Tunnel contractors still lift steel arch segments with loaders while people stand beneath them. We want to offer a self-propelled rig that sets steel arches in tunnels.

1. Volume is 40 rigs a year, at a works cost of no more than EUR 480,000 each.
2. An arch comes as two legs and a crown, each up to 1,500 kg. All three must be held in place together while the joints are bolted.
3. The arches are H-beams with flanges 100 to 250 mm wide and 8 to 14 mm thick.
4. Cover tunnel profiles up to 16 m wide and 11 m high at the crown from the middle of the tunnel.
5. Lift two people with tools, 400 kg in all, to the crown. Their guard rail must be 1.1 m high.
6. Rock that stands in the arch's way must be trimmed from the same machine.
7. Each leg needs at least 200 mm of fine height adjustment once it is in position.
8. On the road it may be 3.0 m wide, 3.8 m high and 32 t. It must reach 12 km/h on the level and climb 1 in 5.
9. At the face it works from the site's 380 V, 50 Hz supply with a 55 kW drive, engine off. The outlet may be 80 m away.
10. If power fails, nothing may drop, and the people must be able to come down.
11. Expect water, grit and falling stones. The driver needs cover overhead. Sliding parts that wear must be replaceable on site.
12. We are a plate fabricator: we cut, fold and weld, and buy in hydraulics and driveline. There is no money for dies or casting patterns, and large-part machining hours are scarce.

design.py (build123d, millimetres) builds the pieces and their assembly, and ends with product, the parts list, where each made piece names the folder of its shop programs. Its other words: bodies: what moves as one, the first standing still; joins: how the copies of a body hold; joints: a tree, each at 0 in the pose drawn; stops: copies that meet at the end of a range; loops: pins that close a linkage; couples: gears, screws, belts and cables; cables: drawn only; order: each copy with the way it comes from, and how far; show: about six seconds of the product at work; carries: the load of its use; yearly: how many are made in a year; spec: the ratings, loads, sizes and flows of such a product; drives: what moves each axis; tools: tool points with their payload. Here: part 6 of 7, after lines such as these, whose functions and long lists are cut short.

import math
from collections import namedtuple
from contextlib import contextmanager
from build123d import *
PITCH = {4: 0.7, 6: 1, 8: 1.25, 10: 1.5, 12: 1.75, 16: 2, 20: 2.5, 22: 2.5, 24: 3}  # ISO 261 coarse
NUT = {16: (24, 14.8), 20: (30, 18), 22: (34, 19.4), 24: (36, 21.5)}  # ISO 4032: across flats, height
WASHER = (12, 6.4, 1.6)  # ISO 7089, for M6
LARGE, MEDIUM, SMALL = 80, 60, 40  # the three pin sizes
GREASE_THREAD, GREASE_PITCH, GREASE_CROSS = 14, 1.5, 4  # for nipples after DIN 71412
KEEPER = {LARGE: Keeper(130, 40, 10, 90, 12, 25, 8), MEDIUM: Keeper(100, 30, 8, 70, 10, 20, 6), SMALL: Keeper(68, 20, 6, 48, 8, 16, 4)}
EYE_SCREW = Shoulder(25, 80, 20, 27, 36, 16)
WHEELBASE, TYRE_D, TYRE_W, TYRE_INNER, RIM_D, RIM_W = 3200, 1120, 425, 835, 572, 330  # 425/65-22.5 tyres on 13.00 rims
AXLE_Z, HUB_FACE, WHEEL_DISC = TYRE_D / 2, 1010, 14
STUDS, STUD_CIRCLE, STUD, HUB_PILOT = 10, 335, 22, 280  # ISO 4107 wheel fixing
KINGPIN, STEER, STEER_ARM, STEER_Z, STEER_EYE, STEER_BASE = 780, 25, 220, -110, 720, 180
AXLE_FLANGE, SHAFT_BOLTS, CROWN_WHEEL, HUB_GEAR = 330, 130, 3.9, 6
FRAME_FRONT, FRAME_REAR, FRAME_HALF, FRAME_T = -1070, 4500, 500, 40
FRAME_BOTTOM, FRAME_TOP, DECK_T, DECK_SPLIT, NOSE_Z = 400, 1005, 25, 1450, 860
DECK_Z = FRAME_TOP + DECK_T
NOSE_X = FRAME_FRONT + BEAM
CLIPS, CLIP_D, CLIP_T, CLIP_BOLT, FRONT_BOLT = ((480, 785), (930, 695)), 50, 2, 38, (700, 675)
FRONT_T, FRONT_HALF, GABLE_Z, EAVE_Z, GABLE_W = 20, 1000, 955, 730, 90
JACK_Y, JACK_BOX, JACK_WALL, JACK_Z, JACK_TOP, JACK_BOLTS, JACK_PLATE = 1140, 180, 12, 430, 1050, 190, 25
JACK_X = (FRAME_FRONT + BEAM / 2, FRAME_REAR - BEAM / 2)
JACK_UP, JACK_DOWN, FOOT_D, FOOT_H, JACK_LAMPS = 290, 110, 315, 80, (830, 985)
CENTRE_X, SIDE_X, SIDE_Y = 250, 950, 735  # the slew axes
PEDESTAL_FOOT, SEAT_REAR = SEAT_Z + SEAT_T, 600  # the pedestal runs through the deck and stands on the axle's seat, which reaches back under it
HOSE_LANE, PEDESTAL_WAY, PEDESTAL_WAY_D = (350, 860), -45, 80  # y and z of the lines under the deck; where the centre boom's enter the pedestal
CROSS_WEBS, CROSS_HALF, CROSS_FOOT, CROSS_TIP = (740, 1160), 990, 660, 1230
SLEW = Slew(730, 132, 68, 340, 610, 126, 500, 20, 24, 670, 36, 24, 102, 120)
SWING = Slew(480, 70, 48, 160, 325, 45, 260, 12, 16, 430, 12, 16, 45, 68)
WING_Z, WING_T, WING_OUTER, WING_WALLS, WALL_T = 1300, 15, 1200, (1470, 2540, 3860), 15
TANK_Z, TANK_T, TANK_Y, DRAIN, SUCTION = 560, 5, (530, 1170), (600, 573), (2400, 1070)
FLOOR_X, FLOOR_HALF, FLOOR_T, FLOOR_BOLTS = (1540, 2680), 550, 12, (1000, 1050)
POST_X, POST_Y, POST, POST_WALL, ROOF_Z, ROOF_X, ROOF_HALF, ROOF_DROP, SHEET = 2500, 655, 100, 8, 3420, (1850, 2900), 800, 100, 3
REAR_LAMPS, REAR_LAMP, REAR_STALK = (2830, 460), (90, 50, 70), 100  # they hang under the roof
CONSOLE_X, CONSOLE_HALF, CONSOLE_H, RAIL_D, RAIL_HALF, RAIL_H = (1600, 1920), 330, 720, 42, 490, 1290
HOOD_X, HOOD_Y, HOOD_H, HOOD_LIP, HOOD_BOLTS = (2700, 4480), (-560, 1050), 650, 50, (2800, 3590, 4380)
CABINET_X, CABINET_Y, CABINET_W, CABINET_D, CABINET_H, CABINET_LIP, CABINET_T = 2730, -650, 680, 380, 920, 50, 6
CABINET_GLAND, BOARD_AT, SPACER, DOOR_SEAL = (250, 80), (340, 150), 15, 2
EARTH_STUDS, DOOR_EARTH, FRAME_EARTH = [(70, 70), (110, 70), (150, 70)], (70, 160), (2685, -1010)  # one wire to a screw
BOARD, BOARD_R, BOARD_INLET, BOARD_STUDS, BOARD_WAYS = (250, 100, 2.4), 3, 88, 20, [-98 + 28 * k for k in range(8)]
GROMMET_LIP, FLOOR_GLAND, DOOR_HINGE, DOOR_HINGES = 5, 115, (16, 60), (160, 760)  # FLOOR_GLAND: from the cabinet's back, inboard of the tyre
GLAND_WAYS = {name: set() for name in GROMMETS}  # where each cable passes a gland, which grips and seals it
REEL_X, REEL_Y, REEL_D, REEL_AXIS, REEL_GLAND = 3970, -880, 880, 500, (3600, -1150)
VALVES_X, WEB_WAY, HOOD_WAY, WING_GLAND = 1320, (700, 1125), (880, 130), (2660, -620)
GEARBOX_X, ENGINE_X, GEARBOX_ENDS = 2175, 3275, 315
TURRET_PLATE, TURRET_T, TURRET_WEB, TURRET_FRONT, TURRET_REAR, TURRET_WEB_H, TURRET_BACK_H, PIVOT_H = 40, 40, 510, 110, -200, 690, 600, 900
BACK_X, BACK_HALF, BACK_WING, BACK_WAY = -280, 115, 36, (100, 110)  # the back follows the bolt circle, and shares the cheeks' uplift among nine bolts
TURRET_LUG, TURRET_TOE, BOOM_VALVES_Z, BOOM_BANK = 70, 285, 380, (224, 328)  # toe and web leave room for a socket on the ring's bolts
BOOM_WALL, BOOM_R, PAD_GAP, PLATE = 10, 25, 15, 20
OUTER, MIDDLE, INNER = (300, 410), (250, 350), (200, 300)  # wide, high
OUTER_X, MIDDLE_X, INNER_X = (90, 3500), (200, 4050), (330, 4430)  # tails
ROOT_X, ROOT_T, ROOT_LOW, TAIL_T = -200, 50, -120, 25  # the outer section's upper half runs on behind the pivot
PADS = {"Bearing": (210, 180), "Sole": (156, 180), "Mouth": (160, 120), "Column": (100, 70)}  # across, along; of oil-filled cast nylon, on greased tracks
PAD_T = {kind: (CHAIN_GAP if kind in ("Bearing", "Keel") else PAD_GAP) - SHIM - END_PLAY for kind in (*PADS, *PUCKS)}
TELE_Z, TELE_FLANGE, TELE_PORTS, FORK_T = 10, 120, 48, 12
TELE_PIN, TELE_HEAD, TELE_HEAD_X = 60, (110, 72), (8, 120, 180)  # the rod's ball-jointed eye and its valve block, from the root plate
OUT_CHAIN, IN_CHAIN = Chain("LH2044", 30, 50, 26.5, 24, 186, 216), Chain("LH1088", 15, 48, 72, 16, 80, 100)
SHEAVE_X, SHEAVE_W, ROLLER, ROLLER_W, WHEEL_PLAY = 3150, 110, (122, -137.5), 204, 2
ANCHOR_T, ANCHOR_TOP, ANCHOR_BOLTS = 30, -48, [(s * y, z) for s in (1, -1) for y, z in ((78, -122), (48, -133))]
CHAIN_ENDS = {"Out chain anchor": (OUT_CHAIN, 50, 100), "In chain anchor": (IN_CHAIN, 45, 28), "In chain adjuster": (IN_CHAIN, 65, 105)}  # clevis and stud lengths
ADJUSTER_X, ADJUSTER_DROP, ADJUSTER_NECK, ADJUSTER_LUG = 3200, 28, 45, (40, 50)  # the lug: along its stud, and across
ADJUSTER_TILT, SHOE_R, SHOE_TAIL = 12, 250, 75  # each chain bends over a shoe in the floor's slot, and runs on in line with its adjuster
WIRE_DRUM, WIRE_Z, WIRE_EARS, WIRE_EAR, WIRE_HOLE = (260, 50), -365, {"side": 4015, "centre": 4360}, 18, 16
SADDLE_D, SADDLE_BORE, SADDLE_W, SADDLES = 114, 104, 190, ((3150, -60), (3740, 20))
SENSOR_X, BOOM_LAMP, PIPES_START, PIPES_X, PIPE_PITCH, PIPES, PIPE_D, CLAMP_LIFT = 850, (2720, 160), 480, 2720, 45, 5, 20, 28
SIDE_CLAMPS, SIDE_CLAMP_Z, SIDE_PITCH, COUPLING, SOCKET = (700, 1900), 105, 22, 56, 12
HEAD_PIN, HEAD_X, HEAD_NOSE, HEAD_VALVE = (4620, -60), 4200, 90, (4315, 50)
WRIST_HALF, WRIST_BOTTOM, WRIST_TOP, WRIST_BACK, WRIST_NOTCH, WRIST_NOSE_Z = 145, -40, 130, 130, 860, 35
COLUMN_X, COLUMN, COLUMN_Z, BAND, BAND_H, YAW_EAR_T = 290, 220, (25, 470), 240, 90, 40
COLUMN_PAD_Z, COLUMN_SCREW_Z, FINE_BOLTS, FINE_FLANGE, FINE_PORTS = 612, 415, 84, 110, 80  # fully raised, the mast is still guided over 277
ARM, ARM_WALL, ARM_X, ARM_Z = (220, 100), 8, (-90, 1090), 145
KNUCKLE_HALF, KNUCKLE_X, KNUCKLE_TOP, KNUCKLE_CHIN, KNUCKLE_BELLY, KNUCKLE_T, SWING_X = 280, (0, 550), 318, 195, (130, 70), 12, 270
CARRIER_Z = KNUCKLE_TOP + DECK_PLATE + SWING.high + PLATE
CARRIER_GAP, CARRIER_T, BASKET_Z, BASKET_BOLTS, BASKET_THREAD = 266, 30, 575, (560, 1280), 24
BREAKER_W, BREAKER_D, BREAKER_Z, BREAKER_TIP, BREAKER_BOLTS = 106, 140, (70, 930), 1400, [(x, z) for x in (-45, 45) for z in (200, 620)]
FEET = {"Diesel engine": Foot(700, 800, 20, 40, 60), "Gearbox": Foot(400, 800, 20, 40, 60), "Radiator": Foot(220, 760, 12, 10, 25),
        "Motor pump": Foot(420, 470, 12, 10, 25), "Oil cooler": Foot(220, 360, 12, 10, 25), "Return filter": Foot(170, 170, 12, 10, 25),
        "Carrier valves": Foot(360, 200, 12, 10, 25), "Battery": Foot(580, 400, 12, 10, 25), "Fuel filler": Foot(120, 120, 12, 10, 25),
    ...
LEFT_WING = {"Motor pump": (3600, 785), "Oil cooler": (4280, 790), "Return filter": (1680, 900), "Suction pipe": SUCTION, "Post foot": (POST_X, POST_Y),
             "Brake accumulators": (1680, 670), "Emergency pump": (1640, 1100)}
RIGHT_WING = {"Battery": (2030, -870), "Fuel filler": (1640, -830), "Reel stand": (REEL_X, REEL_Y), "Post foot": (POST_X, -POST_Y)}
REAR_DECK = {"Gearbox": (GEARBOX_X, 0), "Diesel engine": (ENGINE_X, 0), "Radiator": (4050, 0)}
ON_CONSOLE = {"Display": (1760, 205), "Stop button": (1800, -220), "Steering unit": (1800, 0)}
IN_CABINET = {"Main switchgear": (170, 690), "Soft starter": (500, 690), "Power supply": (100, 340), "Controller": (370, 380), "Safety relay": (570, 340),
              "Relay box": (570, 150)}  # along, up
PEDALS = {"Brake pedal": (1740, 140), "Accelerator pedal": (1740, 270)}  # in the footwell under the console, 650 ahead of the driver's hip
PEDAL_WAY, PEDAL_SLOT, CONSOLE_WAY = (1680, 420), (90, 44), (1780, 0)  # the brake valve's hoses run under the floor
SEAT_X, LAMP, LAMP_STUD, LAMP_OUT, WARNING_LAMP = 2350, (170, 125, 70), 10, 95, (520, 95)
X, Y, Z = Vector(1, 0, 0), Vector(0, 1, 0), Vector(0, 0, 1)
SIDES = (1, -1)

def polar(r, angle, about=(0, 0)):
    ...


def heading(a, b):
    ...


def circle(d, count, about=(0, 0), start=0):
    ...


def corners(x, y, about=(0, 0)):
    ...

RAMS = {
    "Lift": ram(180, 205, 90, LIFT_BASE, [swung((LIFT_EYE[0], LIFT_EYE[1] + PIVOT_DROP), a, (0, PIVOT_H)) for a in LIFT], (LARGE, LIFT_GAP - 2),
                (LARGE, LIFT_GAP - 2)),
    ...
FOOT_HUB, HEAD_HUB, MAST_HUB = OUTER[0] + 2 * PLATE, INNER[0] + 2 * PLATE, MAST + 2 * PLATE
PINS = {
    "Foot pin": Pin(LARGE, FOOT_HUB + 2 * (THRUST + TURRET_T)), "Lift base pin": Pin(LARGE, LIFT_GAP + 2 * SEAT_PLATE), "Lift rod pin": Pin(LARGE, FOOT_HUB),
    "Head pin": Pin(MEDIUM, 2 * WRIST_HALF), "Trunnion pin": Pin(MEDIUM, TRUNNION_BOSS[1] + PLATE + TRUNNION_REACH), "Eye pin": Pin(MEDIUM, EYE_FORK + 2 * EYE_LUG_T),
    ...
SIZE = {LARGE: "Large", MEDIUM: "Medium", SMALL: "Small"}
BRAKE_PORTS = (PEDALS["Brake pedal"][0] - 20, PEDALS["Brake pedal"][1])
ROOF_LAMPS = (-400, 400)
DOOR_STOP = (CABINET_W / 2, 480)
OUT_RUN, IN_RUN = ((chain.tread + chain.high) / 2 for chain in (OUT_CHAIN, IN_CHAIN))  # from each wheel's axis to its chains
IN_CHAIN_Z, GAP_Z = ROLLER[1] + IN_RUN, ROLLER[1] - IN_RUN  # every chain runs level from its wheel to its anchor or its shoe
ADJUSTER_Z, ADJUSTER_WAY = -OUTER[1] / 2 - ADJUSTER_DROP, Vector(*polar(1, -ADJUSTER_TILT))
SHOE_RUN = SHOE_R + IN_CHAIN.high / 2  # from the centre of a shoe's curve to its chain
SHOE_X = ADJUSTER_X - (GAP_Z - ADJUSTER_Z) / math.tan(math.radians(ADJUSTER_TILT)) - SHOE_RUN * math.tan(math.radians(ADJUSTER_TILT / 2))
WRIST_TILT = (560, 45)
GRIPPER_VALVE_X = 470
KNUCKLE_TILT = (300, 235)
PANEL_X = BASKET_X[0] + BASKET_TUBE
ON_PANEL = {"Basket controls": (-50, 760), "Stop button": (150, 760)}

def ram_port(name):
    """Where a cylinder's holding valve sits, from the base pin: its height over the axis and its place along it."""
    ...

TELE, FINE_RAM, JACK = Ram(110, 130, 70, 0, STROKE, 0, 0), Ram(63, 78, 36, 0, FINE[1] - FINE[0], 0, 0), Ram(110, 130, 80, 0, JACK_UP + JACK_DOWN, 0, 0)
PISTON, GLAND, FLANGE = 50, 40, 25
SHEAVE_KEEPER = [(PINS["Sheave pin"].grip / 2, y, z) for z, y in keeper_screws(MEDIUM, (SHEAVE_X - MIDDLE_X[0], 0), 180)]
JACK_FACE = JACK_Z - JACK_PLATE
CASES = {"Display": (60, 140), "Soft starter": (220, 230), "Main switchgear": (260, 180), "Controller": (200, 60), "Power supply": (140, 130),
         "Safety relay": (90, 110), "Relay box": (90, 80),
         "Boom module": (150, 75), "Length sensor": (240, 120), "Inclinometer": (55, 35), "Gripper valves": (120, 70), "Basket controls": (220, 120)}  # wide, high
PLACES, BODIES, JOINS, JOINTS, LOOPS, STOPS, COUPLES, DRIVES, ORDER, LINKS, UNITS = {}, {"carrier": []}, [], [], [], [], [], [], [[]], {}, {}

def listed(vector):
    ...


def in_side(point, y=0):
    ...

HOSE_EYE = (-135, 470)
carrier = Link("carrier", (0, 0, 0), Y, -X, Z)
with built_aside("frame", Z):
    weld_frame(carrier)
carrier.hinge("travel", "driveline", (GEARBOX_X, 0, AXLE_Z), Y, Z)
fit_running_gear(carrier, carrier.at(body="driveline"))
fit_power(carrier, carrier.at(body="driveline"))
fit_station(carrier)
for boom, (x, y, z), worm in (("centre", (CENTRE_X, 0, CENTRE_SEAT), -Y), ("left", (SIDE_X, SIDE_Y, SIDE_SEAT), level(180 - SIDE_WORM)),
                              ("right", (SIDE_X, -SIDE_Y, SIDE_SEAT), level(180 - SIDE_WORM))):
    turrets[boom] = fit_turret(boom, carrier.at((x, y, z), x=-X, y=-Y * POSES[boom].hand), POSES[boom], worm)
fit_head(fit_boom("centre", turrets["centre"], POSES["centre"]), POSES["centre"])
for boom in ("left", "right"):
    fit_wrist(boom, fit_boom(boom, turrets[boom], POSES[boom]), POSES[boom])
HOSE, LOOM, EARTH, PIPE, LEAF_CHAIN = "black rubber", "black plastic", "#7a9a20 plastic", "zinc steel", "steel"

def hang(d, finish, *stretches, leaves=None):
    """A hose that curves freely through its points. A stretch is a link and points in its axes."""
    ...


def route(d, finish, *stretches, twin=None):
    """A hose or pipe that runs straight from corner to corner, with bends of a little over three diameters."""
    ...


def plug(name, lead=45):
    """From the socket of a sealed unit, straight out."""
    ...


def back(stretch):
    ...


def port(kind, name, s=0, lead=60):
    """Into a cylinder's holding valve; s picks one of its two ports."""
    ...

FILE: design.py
def pipe_carrier(c):
    (pump_x, pump_y), pump_z = LEFT_WING["Motor pump"], WING_Z + 250
    pump_x, (cooler_x, cooler_y), (filter_x, filter_y), rear = pump_x - 650, LEFT_WING["Oil cooler"], LEFT_WING["Return filter"], VALVES_X + 94
    hood_z = WING_Z + HOOD_WAY[1]
    hang(50, HOSE, (c, (SUCTION[0] + 80, SUCTION[1], WING_Z + 70), (HOOD_X[0], HOOD_WAY[0] + 10, hood_z + 35), (pump_x - 110, pump_y + 30, pump_z - 50)), leaves=c.x)
    pump_face, flywheel = GEARBOX_X - GEARBOX_ENDS + FLANGE + 1, ENGINE_X - 380  # the gearbox's pump draws from the same inlet
    route(32, HOSE, (c, (pump_x - 70, pump_y - 110, pump_z - 60), (pump_x - 70, 520, pump_z - 60), (2800, 300, 1230), (2300, 300, 1230), (2150, 150, 1210)))
    route(22, HOSE, (c, (pump_face, -110, 1075), (rear, -110, 1075)))
    filler_x, filler_y = RIGHT_WING["Fuel filler"]
    fuel_x, fuel_z = FLOOR_X[0] - 10, WING_Z + 55
    route(10, HOSE, (c, (filler_x, filler_y + 42, fuel_z), (filler_x, filler_y + 110, fuel_z), (fuel_x, -600, fuel_z), (fuel_x, -478, fuel_z), (fuel_x, -478, 1060),
                     (flywheel - 50, -478, 1060), (flywheel + 250, -300, 1200), (flywheel + 250, -210, 1200)), twin=Z)  # fuel
    spare_x, spare_y = LEFT_WING["Emergency pump"]
    route(12, HOSE, (c, (spare_x - 105, spare_y, WING_Z + 40), (DECK_SPLIT - 40, spare_y, WING_Z + 40), (DECK_SPLIT - 40, spare_y, 1235), (DECK_SPLIT - 40, 420, 1235),
                     (VALVES_X + 70, 320, 1100), (VALVES_X + 70, 162, 1100)))  # from the emergency pump
    core = REAR_DECK["Radiator"][0] - 75
    hang(45, HOSE, (c, (ENGINE_X + 430, 100, 1600), (ENGINE_X + 560, 190, 1660), (core, 280, 1700)))
    hang(45, HOSE, (c, (ENGINE_X + 460, 170, 1100), (core, 300, 1100)))
    route(70, "steel", (c, (ENGINE_X + 280, -215, 1650), (ENGINE_X + 520, -280, 1650), (ENGINE_X + 520, -280, FRAME_BOTTOM + 20)))  # exhaust
    lane, lane_z = HOSE_LANE
    route(10, HOSE, (c, (VALVES_X - 94, 0, 1085), (SIDE_X + 110, 0, 1085), (SIDE_X + 110, 0, lane_z + 35), (SIDE_X - 70, -lane - 50, lane_z + 35),
                     (SEAT_REAR + 60, -lane - 50, lane_z + 35), (SEAT_REAR + 60, -lane - 50, AXLE_Z), (330, -270, AXLE_Z), (80, -270, AXLE_Z)))
    route(10, HOSE, (c, (rear, 0, 1060), (1680, 0, 1060), (1680, -300, 900), (WHEELBASE - 400, -270, AXLE_Z)),
          (LINKS["rear axle"], (-160, -270, 0), (-80, -270, 0)))  # to the parking brakes
    (pedal_x, pedal_y), (store_x, store_y), floor = BRAKE_PORTS, LEFT_WING["Brake accumulators"], WING_Z + FLOOR_T
    down = lambda a, z: [(pedal_x + a, pedal_y, floor), (pedal_x + a, pedal_y, z)]
    route(12, HOSE, (c, (VALVES_X + 50, 130, DECK_Z + 130), (VALVES_X + 50, 130, 1240), (1490, 330, 1240), (1490, 470, WING_Z + 45), (1490, store_y, WING_Z + 45),
                     (store_x - 110, store_y, WING_Z + 45)), twin=Y)
    route(12, HOSE, (c, (store_x, store_y - 40, WING_Z + 55), (*PEDAL_WAY, WING_Z + 55), (*PEDAL_WAY, WING_Z - 42), *down(0, WING_Z - 42)[::-1]), twin=X)
    route(10, HOSE, (c, *down(-28, 1200), (pedal_x - 28, 215, 960), (1500, lane - 50, lane_z + 25), (-330, lane - 50, lane_z + 25), (-330, 235, AXLE_Z), (-80, 235, AXLE_Z)))
    route(10, HOSE, (c, *down(28, 1200), (pedal_x + 55, 300, 920), (WHEELBASE - 400, 270, AXLE_Z)),
          (LINKS["rear axle"], (-160, 270, 0), (-80, 270, 0)))  # to the service brakes
    route(32, HOSE, (c, (pump_x, pump_y - 110, pump_z), (pump_x, 470, pump_z), (pump_x, 470, 1230), (1700, 470, 1230), (1600, 120, 1130), (rear, 120, 1130)))
    route(32, HOSE, (c, (rear, 60, 1130), (1640, 60, 1130), (1750, 425, 1190), (cooler_x + 40, 425, 1190), (cooler_x + 40, 425, 1700),
                     (cooler_x + 40, cooler_y - 210, 1700)))
    hang(32, HOSE, (c, (cooler_x, cooler_y + 180, WING_Z + 500), (4050, 1000, WING_Z + 510), (3300, 1010, WING_Z + 500),
                    (2950, 990, hood_z + 60), (HOOD_X[0], HOOD_WAY[0] + 35, hood_z - 25), (2300, filter_y, WING_Z + 70), (filter_x + 80, filter_y, WING_Z + 70)))
    route(14, HOSE, (c, (rear, -60, 1130), (1640, -60, 1130), (1750, -410, 1150), (REEL_GLAND[0], -410, 1150), (*REEL_GLAND, 1200), (*REEL_GLAND, 1500),
                     (REEL_X, REEL_GLAND[1], 1620), (REEL_X, -1120, WING_Z + REEL_AXIS - 55)), twin=Z)
    steering_x, desk = ON_CONSOLE["Steering unit"][0], WING_Z + FLOOR_T + CONSOLE_H + 8
    route(12, HOSE, (c, (steering_x + 6, 0, desk), (steering_x + 6, 0, lane_z), (1500, lane + 30, lane_z), (-420, lane + 30, lane_z), (-420, 310, AXLE_Z + STEER_Z)),
          (LINKS["steering barrel"], (0, *ram_port("Steering"))), twin=Y)
    route(12, HOSE, (c, (steering_x - 6, 0, desk), (steering_x - 6, 0, 1110), (rear, 0, 1110)), twin=Y)
    for s in SIDES:
        cap, face = [(0, s * JACK_Y, JACK_TOP + 110), (0, s * JACK_Y, JACK_FACE + JACK.stroke + 1.5 * PISTON + 130)], FRAME_FRONT - FRONT_T - 31
        into = lambda x: [(x, y, z) for _, y, z in cap]
        front = [(VALVES_X - 94, s * 45, 1100), (SIDE_X + 60, s * 45, 1100), (SIDE_X + 60, s * 45, 830), (SIDE_X - 70, s * (lane - 30), 830), (-150, s * (lane - 30), 830),
                 (NOSE_X, s * 100, 785), (face, s * 100, 785), *[(face, s * (y + a), z) for y, z in CLIPS for a in (-25, 25)], (face, s * 1060, CLIPS[1][1]),
                 (face, s * 1040, 830), (face + 40, s * 975, 1030), (JACK_X[0] - 60, s * 1000, JACK_TOP + 110), *into(JACK_X[0])]
        behind = [(rear, s * 150, 1075), (1560, s * 150, 1075), (1700, s * 470, 1110), (4050, s * 470, 1110), (4200, s * 900, JACK_TOP + 110), *into(JACK_X[1])]
        for way in (front, behind):
            route(14, HOSE, (c, *way), twin=Z)
            route(6, LOOM, (c, *[(x - 9 * (k > 0), y + s * 9, z) for k, (x, y, z) in enumerate(way)]))  # from the jack's pressure switch

def wire_carrier(c, box):
    def hole(d, a, b):
        GLAND_WAYS["Floor gland"].add((d, a, b))
        return [(FLOOR_GLAND + a, 55, CABINET_W / 2 + b), (FLOOR_GLAND + a, -70, CABINET_W / 2 + b)]

    def end_hole(d, a, b):
        GLAND_WAYS["End gland"].add((d, a, b))
        return [(out + a, up + b, CABINET_W - 70), (out + a, up + b, CABINET_W + 45)]

    out, up = CABINET_GLAND
    (gear, gear_up), (starter, _), (supply, supply_up) = (IN_CABINET[unit] for unit in ("Main switchgear", "Soft starter", "Power supply"))
    under, (motor_x, motor_y), (battery_x, battery_y) = gear_up - 148, LEFT_WING["Motor pump"], RIGHT_WING["Battery"]
    GLAND_WAYS["Supply gland"].add((32, 0, 0))
    route(32, LOOM, (c, (REEL_X, REEL_Y + 215, WING_Z + REEL_AXIS - 90), (REEL_X, REEL_Y + 215, WING_Z + up), (3720, REEL_Y + 215, WING_Z + up),
                     (3600, CABINET_Y - out, WING_Z + up)),
          (box, (out, up, gear + 30), (out, 260, gear + 30), (150, under - 90, gear + 30), (150, under, gear + 30)))
    route(32, LOOM, (box, (100, gear_up, gear + 130), (100, gear_up, starter - 110)))
    motor = hole(32, 0, 50)[1]
    route(32, LOOM, (box, (200, under, starter), (200, under - 110, starter), (motor[0], 170, motor[2]), (motor[0], -135, motor[2])),
          (c, (3000, -330, 1190), (2780, -330, 1190), (2780, -250, 1420), (2780, 400, 1420), (2900, 400, 1790), (motor_x, 400, 1790), (motor_x, motor_y - 100, 1790)))
    route(10, LOOM, (box, (60, under, supply - 40), (60, supply_up + 103, supply - 40)))
    to_frame, to_door, to_supply = ((CABINET_T + 8, *stud) for stud in EARTH_STUDS)
    route(10, EARTH, (box, (40, under, gear + 55), (40, 225, gear + 55), (40, 225, 70), (to_supply[0], 185, 70), to_supply))
    route(6, EARTH, (box, to_door, (60, 110, 30), (CABINET_D - 60, 130, 30), (CABINET_D - 6, *DOOR_EARTH[::-1])))
    route(8, EARTH, (box, to_frame, (110, 30, 110), (out + 60, 30, 200), (out, 30, CABINET_W - 150), *end_hole(8, 0, -16)), (c, (*FRAME_EARTH, WING_Z + 8)))
    terminal = lambda s: (c, (battery_x + 220, battery_y + s * 150, WING_Z + 260), (battery_x + 220, battery_y + s * 150, WING_Z + 330))
    board = UNITS["Distribution board-1"]
    way = lambda k, lead=48: (board, (BOARD_WAYS[k], -BOARD[1] / 2 + 3, 6), (BOARD_WAYS[k], -BOARD[1] / 2 - lead, 6), (BOARD_WAYS[k], -BOARD[1] / 2 - lead, 70))
    inlet = lambda x, z=8: (board, (x, BOARD[1] / 2 + 32 + z, 70), (x, BOARD[1] / 2 + 32 + z, z), (x, BOARD[1] / 2 - 3, z))
    for s, finish in zip(SIDES, ("red plastic", LOOM)):
        route(10, finish, terminal(s), (c, (2480, CABINET_Y - out + s * 8, WING_Z + 330), (2600, CABINET_Y - out + s * 8, WING_Z + up)),
              (box, *end_hole(10, -s * 8, 0)[::-1]), inlet(BOARD_INLET - s * BOARD_STUDS / 2))
        gland = (WING_GLAND[0] + s * 9, WING_GLAND[1])  # on to the starter and the engine's block
        route(16, finish, (c, (battery_x + 220, battery_y + s * 150, WING_Z + 250), (battery_x + 330, battery_y + s * 150, WING_Z + 250),
                           (battery_x + 380, -790 + s * 9, WING_Z + 70), (gland[0], -790 + s * 9, WING_Z + 70), (*gland, WING_Z + 70), (*gland, 1210),
                           (2800, -330 + s * 9, 1130), (2960 - s * 30, -330 + s * 9, 1130), (2960 - s * 30, -210, 1130)))
        lane, (spare_x, spare_y) = FLOOR_X[0] - 26 + 6 * s, LEFT_WING["Emergency pump"]
        route(10, finish, terminal(s), (c, (battery_x - 330, battery_y + s * 150, WING_Z + 330), (lane, -520, WING_Z + 130), (lane, -380, WING_Z + 12),
                                        (lane, spare_y - 200, WING_Z + 12), (spare_x - 70 + 10 * s, spare_y - 100, WING_Z + 80), (spare_x - 70 + 10 * s, spare_y - 50, WING_Z + 80)))
        route(8, finish, plug("Power supply-1", 35), (box, (160 + 5 * s, supply_up + 150, supply + 60), (160 + 5 * s, 245, supply + 90)),
              inlet(BOARD_INLET - s * BOARD_STUDS / 2, 18))
    route(8, LOOM, way(0), (box, (150, 60, 230), (150, 520, 400)), back(plug("Controller-1", 35)))
    route(8, LOOM, way(1), (box, (190, 90, 300), (170, 260, 480), (170, 520, 600)), back(plug("Safety relay-1", 35)))
    relay, controller, switches = UNITS["Safety relay-1"], UNITS["Controller-1"], UNITS["Relay box-1"]
    route(8, LOOM, (relay, (0, 30, 110), (0, 30, 250)),
          (box, (CABINET_D - 50, DOOR_STOP[1], DOOR_STOP[0]), (CABINET_D + WASHER[2] + CABINET_T, DOOR_STOP[1], DOOR_STOP[0])))
    route(8, LOOM, (relay, (0, 0, 110), (0, 0, 270)), (box, *hole(8, 40, -40)),
          (c, (2740, -480, 1250), (2740, -480, 1340), (2740, 560, 1340), (2900, 600, 1480), (2900, motor_y - 110, 1480)))
    route(6, LOOM, (relay, (25, 45, 110), (25, 45, 260)), (box, (266, under + 50, gear + 60), (CABINET_T + CASES["Main switchgear"][1], under + 50, gear + 60)))
    stops = {"carrier valves": [(2950, -420, 1262), (1700, -420, 1262), (VALVES_X + 25, -150, 1275), (VALVES_X + 25, -150, DECK_Z + 130)],
             "gearbox": [(2950, -430, 1220), (2330, -430, 1220), (2330, -139, 1220)], "diesel": [(3120, -300, 1240), (3120, -210, 1240)]}
    for k, run in enumerate(stops.values()):  # the stop circuit's own lines
        route(8, LOOM, (relay, (25, 15 - 30 * k, 110), (25, 15 - 30 * k, 230)), (box, *hole(8, 20 * k, -20)), (c, *run))
    for unit, high in ((relay, 110), (switches, 80)):  # the controller reads the one and works the other
        route(6, LOOM, (controller, (-80, 80 - high, 60), (-80, 80 - high, 150)), (unit, (0, 52, 150), (0, 52, high)))
    route(6, LOOM, (controller, (-60, 55, 60), (-60, 55, 280)),
          (box, (286, under + 50, starter - 50), (CABINET_T + CASES["Soft starter"][1], under + 50, starter - 50)))
    desk = WING_Z + FLOOR_T + CONSOLE_H + 8
    console = lambda unit, y: (c, (CONSOLE_WAY[0], y, 1200), (CONSOLE_WAY[0], y, desk - 50), (*ON_CONSOLE[unit], desk - 50), (*ON_CONSOLE[unit], desk))
    route(8, LOOM, (relay, (0, -30, 110), (0, -30, 250)), (box, *hole(8, 20, -60)), (c, (2950, -490, 1250), (1850, -490, 1250)), console("Stop button", -35))
    route(8, LOOM, (controller, (-60, -40, 60), (-60, -40, 200)), (box, *hole(8, 0, -40)), (c, (2950, -475, 1262), (1850, -475, 1262)), console("Display", 35))
    (pedal_x, pedal_y), (display_x, display_y) = PEDALS["Accelerator pedal"], ON_CONSOLE["Display"]
    route(6, LOOM, (c, (pedal_x - 70, pedal_y, WING_Z + 40), (CONSOLE_X[0] + 15, pedal_y, WING_Z + 40), (CONSOLE_X[0] + 15, pedal_y, desk - 40),
                    (display_x, display_y + 10, desk - 40), (display_x, display_y + 10, desk)))
    for source, b, z in (((controller, (0, -40, 60), (0, -40, 200)), 0, 1250), (way(5), 20, 1240)):  # CAN and 24 V for the carrier valves
        route(8, LOOM, source, (box, *hole(8, 0, b)), (c, (2950, -460, z), (1700, -460, z), (VALVES_X + 50, b / 2 - 130, 1270), (VALVES_X + 50, b / 2 - 130, DECK_Z + 130)))
    route(8, LOOM, (controller, (60, -40, 60), (60, -40, 170)), (box, *hole(8, 20, 20)), (c, (3050, -280, 1260), (3050, -210, 1260)))
    for k, y in ((6, -20), (7, 0)):
        route(8, LOOM, way(k), (switches, (20, y, 130), (20, y, 80)))
    switched = lambda y: (switches, (-15, y, 80), (-15, y, 150))
    crossing = REAR_DECK["Radiator"][0] - 145  # under the fan
    route(8, LOOM, switched(-30), (box, *hole(8, 20, 0)), (c, (3200, -440, 1240), (crossing, -440, 1240), (crossing, -440, 1060), (crossing, 490, 1060),
                                                           (4200, 490, 1240), (4200, 490, 1600), (4240, LEFT_WING["Oil cooler"][1] - 170, 1600)))
    lamp_foot, deep, under_y, under_z = LAMP[1] / 2, JACK_BOX / 2 + LAMP[2] / 2, HOSE_LANE[0] - 15, HOSE_LANE[1] + 45
    for s in SIDES:
        face, front, rear, low = FRAME_FRONT - FRONT_T - 14, JACK_X[0] - deep, JACK_X[1] + deep, JACK_LAMPS[0] - lamp_foot
        route(10, LOOM, switched(0), (box, *hole(10, -45, -20 + 10 * s)),
              (c, (2950, -440 + 6 * s, 1205), (1800, -440 + 6 * s, 1205), (1700, -230 + 20 * s, 1000), (1500, s * under_y, under_z), (-150, s * under_y, under_z),
                                                               (NOSE_X, s * 100, 812), (face, s * 100, 812),
               *[(face, s * (y + a), z) for y, z in CLIPS for a in (-25, 25)], (face, s * 1040, 690), (face, s * 1090, 540),
                                                               (front - 30, s * 1220, 500), (front, s * 1250, 660), (front, s * JACK_Y, low - 50),
               (front, s * JACK_Y, low)))
        over = [(crossing - 15, -490, 1212), (crossing - 15, -490, 1060), (crossing - 15, 490, 1060), (4245, 560, 1200)] if s > 0 else [(4215, -490, 1188)]
        route(10, LOOM, switched(15), (box, *hole(10, -22, -45 + 10 * s)),
              (c, (3250, -490, 1200 + 12 * s), *over, (4230 + 15 * s, s * 1030, 1200), (rear, s * 1030, 1100),
                                                               (rear, s * 1030, 820), (rear + 45, s * 1040, low - 70), (rear + 15, s * JACK_Y, low - 70),
               (rear + 15, s * JACK_Y, low)))
        for x in (front, rear):
            edge = s * (JACK_Y - LAMP[0] / 2)
            route(6, LOOM, (c, *[(x, edge - s * 22 * k, z) for k, z in zip((0, 1, 1, 0), sorted(JACK_LAMPS * 2))]))
    low, post, front, (rear, stalk) = ROOF_Z - 65 - lamp_foot, POST_X + POST / 2 + 8, ROOF_X[0] - LAMP[2] / 2, REAR_LAMPS
    for a, y, z, run in ((-8, 30, low - 60, [(post, ROOF_LAMPS[0], low - 60), (front, ROOF_LAMPS[0], low - 60), (front, ROOF_LAMPS[0], low)]),
                         (8, 20, ROOF_Z - 30, [(rear, 20 - POST_Y, ROOF_Z - 30), (rear, -stalk - 15, ROOF_Z - 30)])):
        route(8, LOOM, switched(30), (box, *end_hole(8, a, 15)),
              (c, (2640, CABINET_Y - out - a, WING_Z + up + 15), (post, y - POST_Y, WING_Z + 250), (post, y - POST_Y, z), *run))
    route(8, LOOM, (c, *[(front, lamp + s * LAMP[0] / 2, ROOF_Z - 65) for lamp, s in zip(ROOF_LAMPS, SIDES)]))
    route(8, LOOM, (c, *[(rear, s * (stalk - 15), ROOF_Z - 30) for s in SIDES]))
    for k, (side, s) in enumerate((("left", 1), ("centre", 0), ("right", -1))):
        turret, lane = LINKS[f"{side} turret"], -390 + 25 * k
        if s:
            into = lambda a, b: [(VALVES_X + a, s * (WEB_WAY[0] + a), WEB_WAY[1] - b), (SIDE_X - b, s * (WEB_WAY[0] + a), WEB_WAY[1] - b)]
        else:
            bends = [(SIDE_X - 60, 0), (CROSS_WEBS[0] + 80, -HOSE_LANE[0]), (CENTRE_X + HOSE_LANE[0], -HOSE_LANE[0]), (CENTRE_X, 0)]
            into = lambda a, b: [(SIDE_X - 60, a, 1130 + b), *[(x, y + a, HOSE_LANE[1] + b) for x, y in bends]]
        rise = lambda y, z: (turret, (0, y, -150), (0, y, z), (BACK_X - 95, y, z), (BACK_X - 95, y, BOOM_VALVES_Z - BOOM_BANK[1] / 2))
        for a in (-25, 25):
            start = [(VALVES_X + a, s * 162, WEB_WAY[1] + 15)] if s else [(VALVES_X - 94, a, 1145)]
            route(26, HOSE, (c, *start, *into(a, -15 if s else 15)), rise(-a if s else a, BACK_WAY[1]))
        across_to = [(1500, s * WEB_WAY[0] * 0.3, 1260), (VALVES_X, s * 300, WEB_WAY[1] - 25)] if s else [(1500, 0, 1260), (VALVES_X - 110, 0, 1260),
                                                                                                          (VALVES_X - 110, 0, 1100)]
        loom = (box, *hole(14, *((-45, 20), (-38, 45), (-22, 5))[k])), (c, (2950, lane, 1235), (1700, lane, 1235), *across_to, *into(0, 25 if s else -30)), rise(0, BACK_WAY[1] - 35)
        route(6, LOOM, way(2 + k, 22)[:-1], (box, Vector(loom[0][1]) + Y * 23, loom[0][2]), *loom[1:])
        for d, unit, at, high in ((14, controller, (60 * s, 10), 60), (6, relay, (-25, 30 * s), 110)):  # 24 V and the stop circuit run in the CAN line's sleeve
            route(d, LOOM, (unit, (*at, high), (*at, 165 + 20 * k)), *loom)
        housing, worm = UNITS[f"Slew housing-{[2, 1, 3][k]}"], SLEW.d / 2 + SLEW.worm / 2 + 3
        for d, x, dia in ((14, SLEW.d / 2 + 0.9 * SLEW.worm, 0.8 * SLEW.worm), (8, -SLEW.d / 2 - SLEW.worm / 4, SLEW.worm / 2)):  # motor and encoder
            if s:
                top = (VALVES_X + 50 - 2 * d, s * 108)
                route(d, HOSE, (housing, (x, worm + dia / 2, SLEW.worm / 2), (x, worm + dia / 2 + 70, SLEW.worm / 2), (x, worm + dia / 2 + 70, -35)),
                      (c, (*top, 1300), (*top, DECK_Z + 130)), twin=X if x > 0 else None)
            else:
                route(d, HOSE, (housing, (x, worm, (SLEW.worm - dia) / 2), (x, worm, -80)),
                      (c, (CROSS_WEBS[0] - 50, -446 if x > 0 else -330, 1160), (CROSS_WEBS[0] - 50, 4 * d - 48, 1185), (VALVES_X - 135, 4 * d - 48, 1185),
                       (VALVES_X - 94, 4 * d - 48, 1150)), twin=X if x > 0 else None)


FESTOONS = {  # the two hanging loops of each boom, from saddle to saddle and on to the head, each longer than its span at full stroke: (x, y, z)
    "left": ([(3230, 245, -200), (2910, 180, -620), (2700, 130, -970), (3040, 245, -1255), (3550, 360, -1090), (3580, 290, -420)],
             [(3820, 220, -130), (3510, 140, -480), (3310, 90, -900), (3730, 220, -1260), (4310, 360, -1030), (4210, 270, -430)]),
    "right": ([(3320, 245, -200), (3230, 160, -570), (3230, 60, -980), (3710, 200, -1240), (4140, 350, -1100), (3880, 260, -580)],
              [(3830, 240, -150), (3600, 200, -570), (3470, 140, -970), (3950, 300, -1180), (4620, 470, -1020), (4350, 300, -510)]),
    "centre": ([(3200, 260, -230), (2880, 300, -590), (2620, 320, -950), (2860, 320, -1290), (3280, 300, -1180), (3500, 260, -490)],
               [(3780, 250, -160), (3460, 340, -470), (3150, 380, -860), (3440, 380, -1240), (3930, 350, -1170), (4140, 240, -480)])}


def dress_boom(side):
    """Five oil lines and the loom: from the turret's valves along the boom in steel pipe, then in a bundle over both saddles to the head."""
    turret, outer, middle, inner = (LINKS[f"{side} {part}"] for part in ("turret", "boom", "middle section", "inner section"))
    valve, under, wall = BACK_X - 110, -OUTER[1] / 2 - CLAMP_LIFT, -OUTER[0] / 2 - CLAMP_LIFT
    number = ["centre", "left", "right"].index(side) + 1
    for k in range(PIPES + 1):
        x, z, lane, oil = PIPES_X + (k - PIPES // 2) * PIPE_PITCH, SIDE_CLAMP_Z + (k - PIPES // 2) * SIDE_PITCH, (k - PIPES / 2) * 26, k < PIPES
        d, finish, (beside, over) = (22, HOSE, polar(20, 72 * k + 216)) if oil else (14, LOOM, (0, 0))
        fanned = wall - 12 - COUPLING * (k % 2), SIDE_CLAMP_Z + (k - PIPES // 2) * COUPLING / 2  # the pipes' ends stand in two rows, a spanner apart
        foot_loop = [(turret, (valve + 40, -112, BOOM_VALVES_Z + 26 * k - 60), (valve + 40, -200, BOOM_VALVES_Z + 26 * k - 60),
                      (valve + 110 - 12 * k, -330, 560 + 20 * k)),
                     (outer, (-130 - 14 * k, -340, z - 170), (120, -290, z + 10), (PIPES_START - 200, *fanned), (PIPES_START - 120, *fanned))]
        hang(d, finish, *foot_loop)
        route(PIPE_D if oil else d, PIPE if oil else LOOM,
              (outer, (PIPES_START - 120, *fanned), (PIPES_START - 40, *fanned), (PIPES_START + 150, wall, z), (x, wall, z), (x, wall, under), (x, 200, under)))
        stretches = [(outer, (x, 200, under), (x + 15, 345 + 0.3 * lane, under + 110), (x + 150, 275 + lane, -20))]
        for link, (saddle_x, saddle_z), y, loop in zip((outer, middle), SADDLES, (OUTER[0], MIDDLE[0]), FESTOONS[side]):
            y, r = y / 2 + SADDLE_W / 2 + lane, SADDLE_D / 2 + 15
            stretches.append((link, *[in_side(polar(r, angle, (saddle_x, saddle_z)), y) for angle in ((100, 55, 10) if link is outer else (165, 125, 90, 50, 10))]))
            for n, (before, at, after) in enumerate(zip([(saddle_x, 0, saddle_z), *loop], loop, [*loop[1:], (loop[-1][0], 0, 0)])):
                a, b = polar(over, heading(before[::2], after[::2]) + 90)
                stretches.append((link if n < 4 else middle if link is outer else inner, (at[0] + a, at[1] + (beside if n else 0.6 * lane), at[2] + b)))
        end = (HEAD_VALVE[0] - 55 + 24 * (k % 3), HEAD_HUB / 2 + 22 + 28 * (k // 3), HEAD_VALVE[1] - 81)
        hang(d, finish, *stretches, (inner, (end[0] - 15, end[1] + 5, end[2] - 110), end), leaves=outer.y)
    for s in SIDES:
        high, along = ram_port("Lift")
        barrel = LINKS[f"{side} lift barrel"]
        hang(20, HOSE, (turret, (valve + 70 + 15 * s, -112, BOOM_VALVES_Z - 100), (valve + 70 + 15 * s, -200, BOOM_VALVES_Z - 100), (-100, -290 - 12 * s, 280),
                        (140, -330 - 12 * s, 260), (400, -360 - 12 * s, 340), (400, -190, 500 + 15 * s)),
             (barrel, (s * 16, high - 30, along - 290), (s * 16, high - 30, along - 0.6 * RAMS["Lift"].bore)))
        hang(16, HOSE, (turret, (valve + 40, s * 30, BOOM_VALVES_Z + 164), (valve - 10, s * 35, BOOM_VALVES_Z + 240), (valve - 140, s * 45, PIVOT_H - 220),
                        (valve - 150, s * 45, PIVOT_H - 110)),
             (outer, (ROOT_X - 140, s * TELE_PORTS / 2, TELE_Z), (ROOT_X + TELE_HEAD_X[0], s * TELE_PORTS / 2, TELE_Z)))
    hang(8, LOOM, (turret, (valve + 70, -112, BOOM_VALVES_Z - 80), (valve + 70, -200, BOOM_VALVES_Z - 80), (-100, -290, 300), (140, -330, 280), (400, -360, 360),
                   (400, -190, 535)),
         (barrel, (0, high - 10, along - 290), (0, high - 10, along - 0.6 * RAMS["Lift"].bore)))  # to the pressure sensor
    hang(8, LOOM, (turret, (valve + 40, 70, BOOM_VALVES_Z + 164), (valve + 40, 70, BOOM_VALVES_Z + 230), (-190, 80, 720), (-110, 90, 500), (10, 100, 470)),
         (outer, (60, 110, -250), (400, 130, -290), (SENSOR_X - 260, 130, -290), (SENSOR_X - 164, 90, -265)))
    sensor = plug(f"Length sensor-{number}")
    ear, cheek = WIRE_EARS["centre" if side == "centre" else "side"] - 5, -HEAD_HUB / 2
    route(2, "steel", (outer, (SENSOR_X, -WIRE_DRUM[0] / 2 - 1, WIRE_Z)), (inner, (ear, cheek - 4, WIRE_Z), (ear, cheek + PLATE, WIRE_Z)))  # the drum pays it out
    if side == "centre":
        route(6, LOOM, (outer, (SENSOR_X - 164, 40, -215), (WARNING_LAMP[0] + 90, WARNING_LAMP[1], -215), (WARNING_LAMP[0] + 38, WARNING_LAMP[1], -215)))
    else:
        lamp = BOOM_LAMP[0] + LAMP[2] / 2
        route(8, LOOM, sensor, (outer, (SENSOR_X + 330, 165, -250), (SENSOR_X + 330, 165, 50), (lamp - 120, 165, 20), (lamp, 200, 20),
                                (lamp, 200, BOOM_LAMP[1] - LAMP[1] / 2)))
    route(10, LOOM, (inner, (HEAD_VALVE[0], 75, INNER[1] / 2 + 45), (HEAD_VALVE[0], 155, INNER[1] / 2 + 45), (HEAD_VALVE[0], 155, HEAD_VALVE[1] + 81)))
    (_, fork, _), (_, stub, _), (_, adjuster, _) = CHAIN_ENDS.values()
    for y in (-OUT_CHAIN.y, OUT_CHAIN.y):
        hang(OUT_CHAIN.high, LEAF_CHAIN, (outer, (ROOT_X + fork, y, TELE_Z + OUT_RUN)),
             (middle, (SHEAVE_X - 30, y, TELE_Z + OUT_RUN), *[in_side(polar(OUT_RUN, a, (SHEAVE_X, TELE_Z)), y) for a in range(90, -91, -30)],
              (SHEAVE_X - 30, y, TELE_Z - OUT_RUN)), (inner, (INNER_X[0] - PLATE + fork, y, TELE_Z - OUT_RUN)))
    shoe = [polar(SHOE_RUN, 90 - ADJUSTER_TILT * k / 3, (SHOE_X, GAP_Z - SHOE_RUN)) for k in range(4)]
    tail = [polar(-ADJUSTER_NECK - adjuster - behind, -ADJUSTER_TILT, (ADJUSTER_X, ADJUSTER_Z)) for behind in (60, 0)]
    for y in (-IN_CHAIN.y, IN_CHAIN.y):
        hang(IN_CHAIN.high, LEAF_CHAIN, (inner, (INNER_X[0] - PLATE - ANCHOR_T - stub, y, IN_CHAIN_Z)),
             (middle, (ROLLER[0] + 20, y, IN_CHAIN_Z), *[in_side(polar(IN_RUN, a, ROLLER), y) for a in range(90, 271, 45)], (ROLLER[0] + 20, y, GAP_Z), (MIDDLE_X[0], y, GAP_Z)),
             (outer, (SHOE_X - 30, y, GAP_Z), *[in_side(spot, y) for spot in (*shoe, *tail)]))
    return inner


WRIST_LOOPS = {  # under the head; then from the hose eye to the gripper's valves, the swing cylinder and the column, each longer than its widest span
    "left": ([(4390, 215, -240), (4630, 130, -410), (4880, 0, -430)], [(970, -170, -460), (1450, -100, -560), (1610, -300, -270)],
             [(700, -200, -520), (1000, -380, -770), (1200, -530, -660), (1280, -620, -300), (1310, -580, 80)],
             [(700, -150, -560), (900, -90, -740), (1130, -100, -550), (1270, -40, -270)]),
    "right": ([(4320, 215, -310), (4380, 170, -560), (4630, 100, -700), (4880, 0, -640)],
              [(810, -190, -490), (1150, -170, -620), (1370, -280, -610), (1380, -520, -230)],
              [(820, -70, -330), (1210, 30, -430), (1460, -90, -400), (1490, -330, -130)], [(700, -130, -290), (950, -160, -330), (1180, -70, -290)])}


def dress_wrist(side):
    inner = dress_boom(side)
    wrist, column, gripper = (LINKS[f"{side} {part}"] for part in ("wrist", "column", "gripper"))
    head, to_gripper, to_swing, to_column = WRIST_LOOPS[side]
    eye, drop, valves = Vector(HOSE_EYE[1], HOSE_EYE[0], WRIST_BOTTOM - PLATE - 60), Vector(0, 0, -200), ARM_Z - ARM[1] / 2 - CASES["Gripper valves"][1]
    shifted = lambda points, by: [Vector(p) + by for p in points]

    def start(by):
        mouth = Vector(HEAD_VALVE[0] + 40 + by.Z, HEAD_HUB / 2 + 38 + by.Y, HEAD_VALVE[1] - 81)
        return (inner, mouth, mouth - Z * 70, *shifted(head, by)), (wrist, eye + drop + by)

    rising = [Vector(GRIPPER_VALVE_X, y, valves) + gripper.local(Z * z) for y, z in ((-125, -330), (-100, -110))]
    hang(36, HOSE, *start(Vector()), (wrist, *to_gripper), (gripper, *rising, (GRIPPER_VALVE_X, -50, valves)))
    number = ["left", "right"].index(side) + 1
    beside = Vector(22, 0, 0)  # the leads of the gripper valves and of the stroke sensors are tied to their hoses
    hang(8, LOOM, *start(Vector(0, 0, -30)), (wrist, *shifted(to_gripper, Z * -22)), (gripper, *shifted(rising, beside)), back(plug(f"Gripper valves-{number}", 40)))
    hang(6, LOOM, *start(Vector(0, -30, 0)), (wrist, *shifted(to_swing, Z * -14)), port("Swing", f"{side} swing"))
    hang(6, LOOM, *start(Vector(0, 0, 30)), (wrist, *shifted(to_column, Z * -12)), (column, *[(COLUMN_X + 11, FINE_PORTS / 2, z) for z in (-90, 0, COLUMN_Z[0])]))
    for s in SIDES:
        hang(16, HOSE, *start(Vector(0, s * 19, -19)), (wrist, *shifted(to_swing, Vector(0, s * 12, s * 8))), port("Swing", f"{side} swing", s))
        hang(16, HOSE, *start(Vector(0, s * 19, 19)), (wrist, *shifted(to_column, Vector(0, s * 14, 0))),
             (column, *[(COLUMN_X, s * FINE_PORTS / 2, z) for z in (-90, 0, COLUMN_Z[0])]))
        y = HEAD_HUB / 2 + 38 + 12 * s
        hang(16, HOSE, (inner, (HEAD_VALVE[0] - 73, y, HEAD_VALVE[1] - 40), (HEAD_VALVE[0] - 140, y, HEAD_VALVE[1] - 80), (4100, y + 10, -260),
                        (3970, 175 + 12 * s, -550), (3870, 70, -725)), port("Pitch", f"{side} pitch", s, 90))
    for d, finish, s in ((16, HOSE, 1), (6, LOOM, 0), (16, HOSE, -1)):  # these pass by the pitch pin's end, so that pitching doesn't stretch them
        y = HEAD_HUB / 2 + 38 + 12 * s
        hang(d, finish, (inner, (HEAD_VALVE[0] + 73, y, HEAD_VALVE[1] + 40), (HEAD_VALVE[0] + 140, y + 10, HEAD_VALVE[1] + 30), (HEAD_PIN[0] - 90, y + 50, HEAD_PIN[1] + 25)),
             (wrist, (20, y + 75, -15), (130, y + 115, 70), (190 + 15 * s, y + 185, 170)), port("Yaw", f"{side} yaw", s, 80))
    hang(12, "black fabric", (wrist, *[eye + Vector(0, y, z) for y, z in ((0, 0), (40, -50), (48, -190), (0, -246), (-48, -190), (-40, -50), (0, 0))]))
    for which, x in (("inner", -69), ("outer", 69)):
        for s in SIDES:
            lane = [(x + GRIPPER_VALVE_X - 50, 30 * s - 10, valves + 10),
                    (320, 12 * s - 80, -85)] if which == "inner" else [(x + GRIPPER_VALVE_X + 60, 50 * s, valves + 35), (760, s * 140, ARM_Z - 60), (940, s * 165, -20),
                                                                       (1020, s * 40 - 90, -90)]
            hang(10, HOSE, (gripper, (GRIPPER_VALVE_X + x, 30 * s, valves + 35), *lane), port("Jaw", f"{side} {which} jaw", s, 45))
    hang(8, LOOM, (inner, (HEAD_VALVE[0] + 74, 30, INNER[1] / 2 + 40), (HEAD_VALVE[0] + 130, 40, INNER[1] / 2 + 40), (HEAD_PIN[0] - 110, 170, 60)),
         (wrist, (10, 190, 20), (150, 190, 90), (WRIST_TILT[0] - 100, 170, 150)), back(plug(f"Inclinometer-{2 if side == 'left' else 3}")))


def dress_head():
    inner = dress_boom("centre")
    knuckle, basket, arm, breaker = (LINKS[part] for part in ("knuckle", "basket", "tool arm", "breaker"))

    def start(a, b):
        mouth = Vector(HEAD_VALVE[0] + 73, HEAD_HUB / 2 + 36 + a, HEAD_VALVE[1] + b)
        return (inner, mouth, mouth + X * 70), (knuckle, (0, -270 - a, 90 + b), (350, -400 - a, 220 + b)), (basket, (850, -465 - a, 340 + b))

    rise = lambda a, b: (basket, (1400 + b, -420 - a, 440), (1540 + b, -345 - a, 740), (1560 + b, -315 - a, 1150))
    for d, finish, s in ((14, HOSE, 1), (6, LOOM, 0), (14, HOSE, -1)):  # two hoses and the stroke sensor's lead
        hang(d, finish, *start(10 * s, 20), rise(10 * s, -20), (arm, (-80, -230, 560 + 15 * s), (-140, -105, 640 + 18 * s)), port("Tilt", "tilt", s, 75))
        hang(d, finish, *start(10 * s, -20), (basket, (1050 + 20 * s, -330, 280), (1070 + 24 * s, -110, 250)), port("Tool", "tool", s, 80))
    for s in SIDES:
        hang(22, HOSE, *start(12 * s, 0), rise(12 * s, 0), (arm, (60, -235 - 12 * s, 920), (70, -215 - 12 * s, 1330)),
             (breaker, (170, -150 - 10 * s, 440 + 12 * s), (270, -70 - 24 * s, 390), (190, s * -28, 330), (BREAKER_D / 2 + 25, s * -28, 330)))
        hang(10, HOSE, *start(22 * s, 14), rise(22 * s, 14), (arm, (0, -215 - 6 * s, 920), (-40, -170 - 6 * s, 1250)),
             (breaker, (-170, -150, 620 + 12 * s), (-270, -90, 680 + 12 * s), (-320, -20, 560 + 15 * s)), port("Crown", "crown", s, 45))
        hang(14, HOSE, (inner, (HEAD_VALVE[0] + 40 + 10 * s, 150, HEAD_VALVE[1] - 81), (HEAD_VALVE[0] + 50 + 10 * s, 160, -120), (4560, 175 + 10 * s, -230),
                        (4730, 130, -230 + 25 * s)), port("Level", "levelling", s, 85))
        housing, worm = UNITS["Swing housing-1"], SWING.d / 2 + SWING.worm / 2 + 3
        motor = -SWING.d / 2 - 1.2 * SWING.worm
        hang(14, HOSE, (inner, (HEAD_VALVE[0] + 60, 160 + 10 * s, HEAD_VALVE[1] - 81), (HEAD_VALVE[0] + 60, 165 + 10 * s, -100)),
             (knuckle, (150 + 10 * s, -185, -310), (280 + 10 * s, 5, -485), (250 + 10 * s, 240, -325), (250, 335, 10 * s), (400, 370, 240 + 10 * s), (520, 440, 330)),
             (housing, (motor - 50, worm + 10 * s, SWING.worm / 2 - 5), (motor, worm + 10 * s, SWING.worm / 2)))
        route(12, PIPE, (housing, *[(motor + 30 + 12 * s, k * (worm - 0.4 * SWING.worm), SWING.worm / 2) for k in SIDES]))  # on to the second motor
    top, encoder = INNER[1] / 2 + 40, SWING.d / 2 + SWING.worm / 3
    hang(6, LOOM, (inner, (HEAD_VALVE[0] + 74, 62, top), (HEAD_VALVE[0] + 130, 85, top)), (knuckle, (-40, -325, 290), (300, -340, 385)),
         (housing, (encoder + 45, worm - 20, SWING.worm / 2), (encoder, worm, SWING.worm / 2)))
    for unit, name, y in (("Basket controls", "Basket controls-1", -12), ("Stop button", "Stop button-3", 12)):
        across_it = ON_PANEL[unit][0]
        hang(10, LOOM, (inner, (HEAD_VALVE[0] + 74, y, top), (HEAD_VALVE[0] + 130, y, top)), (knuckle, (-60, y, 150), (150, y, 190), (SWING_X, y, KNUCKLE_TOP - 20)),
             (basket, (SWING_X, y, CARRIER_Z), (SWING_X, y, BASKET_Z + 40), (PANEL_X + 40, -across_it, BASKET_Z + 400)),
             (UNITS[name], (0, -FEET[unit].y / 2 - 50, 35), (0, -(FEET[unit].y / 2 - 12 if y < 0 else 35), 35)))
    hang(8, LOOM, (inner, (HEAD_VALVE[0] + 74, 50, top), (HEAD_VALVE[0] + 130, 70, top)), (knuckle, (-40, -310, 300), (KNUCKLE_TILT[0] - 100, -305, 345)),
         back(plug("Inclinometer-1")))


pipe_carrier(carrier)
wire_carrier(carrier, LINKS["cabinet"])
dress_head()
for boom in ("left", "right"):
    dress_wrist(boom)


# ---------------------------------------------------------------- the product
ORANGE, DARK, GREY, BLACK, ZINC = "#f4601a paint", "#3f444e paint", "#717886 paint", "#15161a paint", "zinc steel"
S355, S235 = "structural steel S355", "mild steel S235"
HIGH_YIELD = ("Lower channel", "Upper channel", "Outer strap", "Crown strap", "Middle tube", "Middle liner", "Middle strap", "Inner tube")
PIECES = {}


def made(material, finish, names):
    for name in names.split(", ") if isinstance(names, str) else names:
        PIECES[name] = {"folder": name.lower().replace(" ", "_"), "material": material, "finish": finish}


def bought(unit, name, finish, kg=None, threads=(), material="steel"):
    PIECES[name] = {"bought": unit, "finish": finish, "material": material}
    if kg:
        PIECES[name]["grams"] = round(1000 * kg)
    if threads:
        PIECES[name]["threads"] = list(threads)


def threads(d, way, length, mouths, male=False, pitch=None):
    return [{"male": male, "d": d, "pitch": pitch or PITCH[d], "from": listed(mouth), "to": listed(Vector(mouth) + way * length)} for mouth in mouths]


made(S355, DARK, "Frame side, Frame flange, Bulkhead, Axle seat, Front deck, Rear deck, Nose plate, Front plate, Gable strip, Tow lug, Outrigger beam, Beam end, "
     "Jack housing, Jack flange, Jack cap, Pedestal, Pedestal flange, Pedestal rib, Cross web, Cross end, Cross deck, Guard stay, Tank wall, Left wing, Right wing, "
     "Rear plate, Post foot, Canopy post, Canopy rib, Middle tube, Tail plate, Roller lug, Inner tube, Anchor seat, Head plate, Side head cheek, Centre head cheek, "
     "Head hub, Trunnion boss, Hose saddle, Saddle disc, Step, Bearing frame, Sole frame, Mouth frame, Column frame, Pad carrier, Trunnion seat, Tank front, "
     "Middle liner, Middle strap, Tail shelf, Anchor plate")
made(S235, DARK, "Tank shell, Tank back, Tank baffle, Counterweight, Canopy roof")
made(S235, GREY, "Mudguard, Guard wall, Guard skirt, Cabinet, Cabinet end, Cabinet door")
made(S235, ORANGE, "Cab floor, Console, Console top, Guard screen, Guard rail, Hood, Hood end, Hood hatch, Radiator duct, Basket floor, Toe board, Control panel, Clamp guard")

made(S355, ORANGE, "Basket post, Basket rail, Top rail, Gate rail, Turret base, Turret cheek, Turret web, Turret back, Turret lug, Lower channel, Upper channel, "
     "Root plate, Foot plate, Foot hub, Seam strip, Lift lug, Inner lug, Lug web, Adjuster lug, Outer strap, Crown strap, Outer collar, Middle collar, "
     "Lamp bracket, Wrist bottom, Wrist side, Wrist wall, Wrist nose, Wrist top, Yaw hub, Rocker post, Wrist spine, Yaw cover, Pitch lug, Hose eye, Linkage hub, "
     "Rocker hub, Rocker plate, Link plate, Link web, Column floor, Column, Column band, Column collar, Yaw ear, Yaw crank, Mast, Mast lip, Mast cheek, Mast cap, "
     "Swing hub, Gripper arm, Arm cap, Gripper cheek, Swing lug, Cross beam, Front stub, Rear stub, Cross cap, Hook hub, Jaw lug, Fixed jaw, Knuckle deck, "
     "Knuckle cheek, Knuckle side, Knuckle front, Knuckle belly, Level lug, Swing plate, Carrier beam, Carrier tie, Tool side, Tool front, Tool back, Tool shin, "
     "Arch rest, Tool hub, Cradle hub, Cradle plate, Crown hub, Crown hook, Column plate, Column rib, Collar flange, Mast wall, Front rail, Rear rail, Gate, Gate stop, "
     "Harness eye, Telescope lug, Chain shoe, Knuckle rib, Column neck")
for piece in HIGH_YIELD:
    PIECES[piece]["material"] = "structural steel S700MC"
made("wear steel 450 HB", ZINC, "Hook")
made("alloy steel 42CrMo4", "steel", [*PINS, "Chain roller", "Chain sheave"])
made(S235, ZINC, [f"{kind} shim" for kind in (*PADS, "Tail", "Nose")])
made(S355, ZINC, [f"{size} keeper" for size in SIZE.values()])
made("phosphor bronze", "bronze", [f"{size} bush" for size in SIZE.values()])
made("FR4", "green plastic", "Distribution board")
made("PA6", "black plastic", [f"{kind} pad" for kind in PAD_T])

for piece in PLACES:
    if piece.startswith(("Bolt", "Cap screw", "Stud", "Nut", "Lock nut", "Washer", "Clinch nut")):
        PIECES[piece] = {"bought": {"Bolt": "ISO4017", "Cap": "ISO4762", "Stud": "ROD", "Nut": "ISO4032", "Lock": "ISO7040", "Washer": "ISO7089",
                                    "Clinch": "CLINCH"}[piece.split()[0]] + " " + piece.split()[-1]}
bought("socket cap screw ISO 4762 M24 x 130, 12.9", "Cap screw M24x130", "blackened steel", threads=threads(24, -Z, 60, [(0, 0, -70)], True))
bought("wheel nut M22 x 1.5", "Wheel nut", ZINC, threads=threads(STUD, Z, NUT[STUD][1], [(0, 0, 0)], pitch=1.5))
bought(f"shoulder screw ISO 7379 {EYE_SCREW.d} x {EYE_SCREW.length} M{EYE_SCREW.thread}", "Shoulder screw", "blackened steel",
       threads=threads(EYE_SCREW.thread, -Z, EYE_SCREW.reach, [(0, 0, 0)], True))
bought("grease nipple DIN 71412 A M14 x 1.5", "Grease nipple", ZINC, threads=threads(GREASE_THREAD, -Z, 10, [(0, 0, 0)], True, GREASE_PITCH))


def cylinder_name(size):
    sensor = {RAMS["Lift"]: "pressure sensor", JACK: "pressure switch"} | dict.fromkeys((*map(RAMS.get, ("Yaw", "Swing", "Tool", "Tilt")), FINE_RAM), "stroke sensor")
    return f"hydraulic cylinder {size.bore}/{size.rod} x {size.stroke}, 250 bar, with holding valve" + (f" and {sensor[size]}" if size in sensor else "")


FRONT_AXLE = "steering drive axle, 25 t, with planetary hubs, wet service brakes, spring-applied parking brake and steering cylinder"
REAR_AXLE = "oscillating drive axle, 20 t, with trunnion bearings, planetary hubs, wet service brakes and spring-applied parking brake"
for kind, size in RAMS.items():
    bought(FRONT_AXLE if kind == "Steering" else cylinder_name(size), f"{kind} barrel", BLACK)
    bought(FRONT_AXLE if kind == "Steering" else cylinder_name(size), f"{kind} rod", "chrome")
TELESCOPE = cylinder_name(TELE) + ", sheave fork, nose guide and ball-jointed rod eye"
bought(TELESCOPE, "Telescope barrel", BLACK, threads=threads(16, Z, FLANGE, [(x, y, 0) for x, y in corners(TELE_FLANGE, TELE_FLANGE)])
       + threads(KEEPER[MEDIUM].thread, -X, FORK_T, SHEAVE_KEEPER))
bought(TELESCOPE, "Telescope rod", "chrome")
bought(cylinder_name(FINE_RAM), "Mast barrel", BLACK, threads=threads(12, Z, FLANGE, [(x, y, 0) for x, y in corners(FINE_BOLTS, FINE_BOLTS)]))
bought(cylinder_name(FINE_RAM), "Mast rod", "chrome")
bought(cylinder_name(JACK), "Jack barrel", DARK)
bought(cylinder_name(JACK), "Jack rod", "chrome", threads=threads(24, -Z, 50, [(0, 0, JACK_FACE - FOOT_H)]))
bought("ball swivel foot 315, M24", "Jack foot", ZINC, 16, threads(24, Z, 40, [(0, 0, FOOT_H)], True))
for size, unit, housing, rings, kg in ((SLEW, "worm slew drive on a three-row roller ring 585 x 132, 104:1, 34 kN m, 550 kN m tilting, with orbital motor, brake and encoder",
                                        "Slew housing",
                                        {"Slew ring": GREY, "Centre slew ring": BLACK}, (200, 120)),
                                       (SWING, "twin-worm slew drive 14 inch, 85:1, with two orbital motors and encoder", "Swing housing",
                                        {"Swing ring": BLACK}, (60, 26))):
    bought(unit, housing, BLACK, kg[0])
    for piece, finish in rings.items():
        bought(unit, piece, finish, kg[1], threads(size.thread, -Z, 2 * size.thread, [(x, y, size.high) for x, y in circle(size.outer, size.outer_count)]))


def coupling(face, way):
    return threads(12, -X * way, 22, [(face, y, z) for y, z in circle(SHAFT_BOLTS, 4, start=45)])


WHEEL_STUDS = threads(STUD, Z, 45, [(x, y, 0) for x, y in circle(STUD_CIRCLE, STUDS)], True, 1.5)
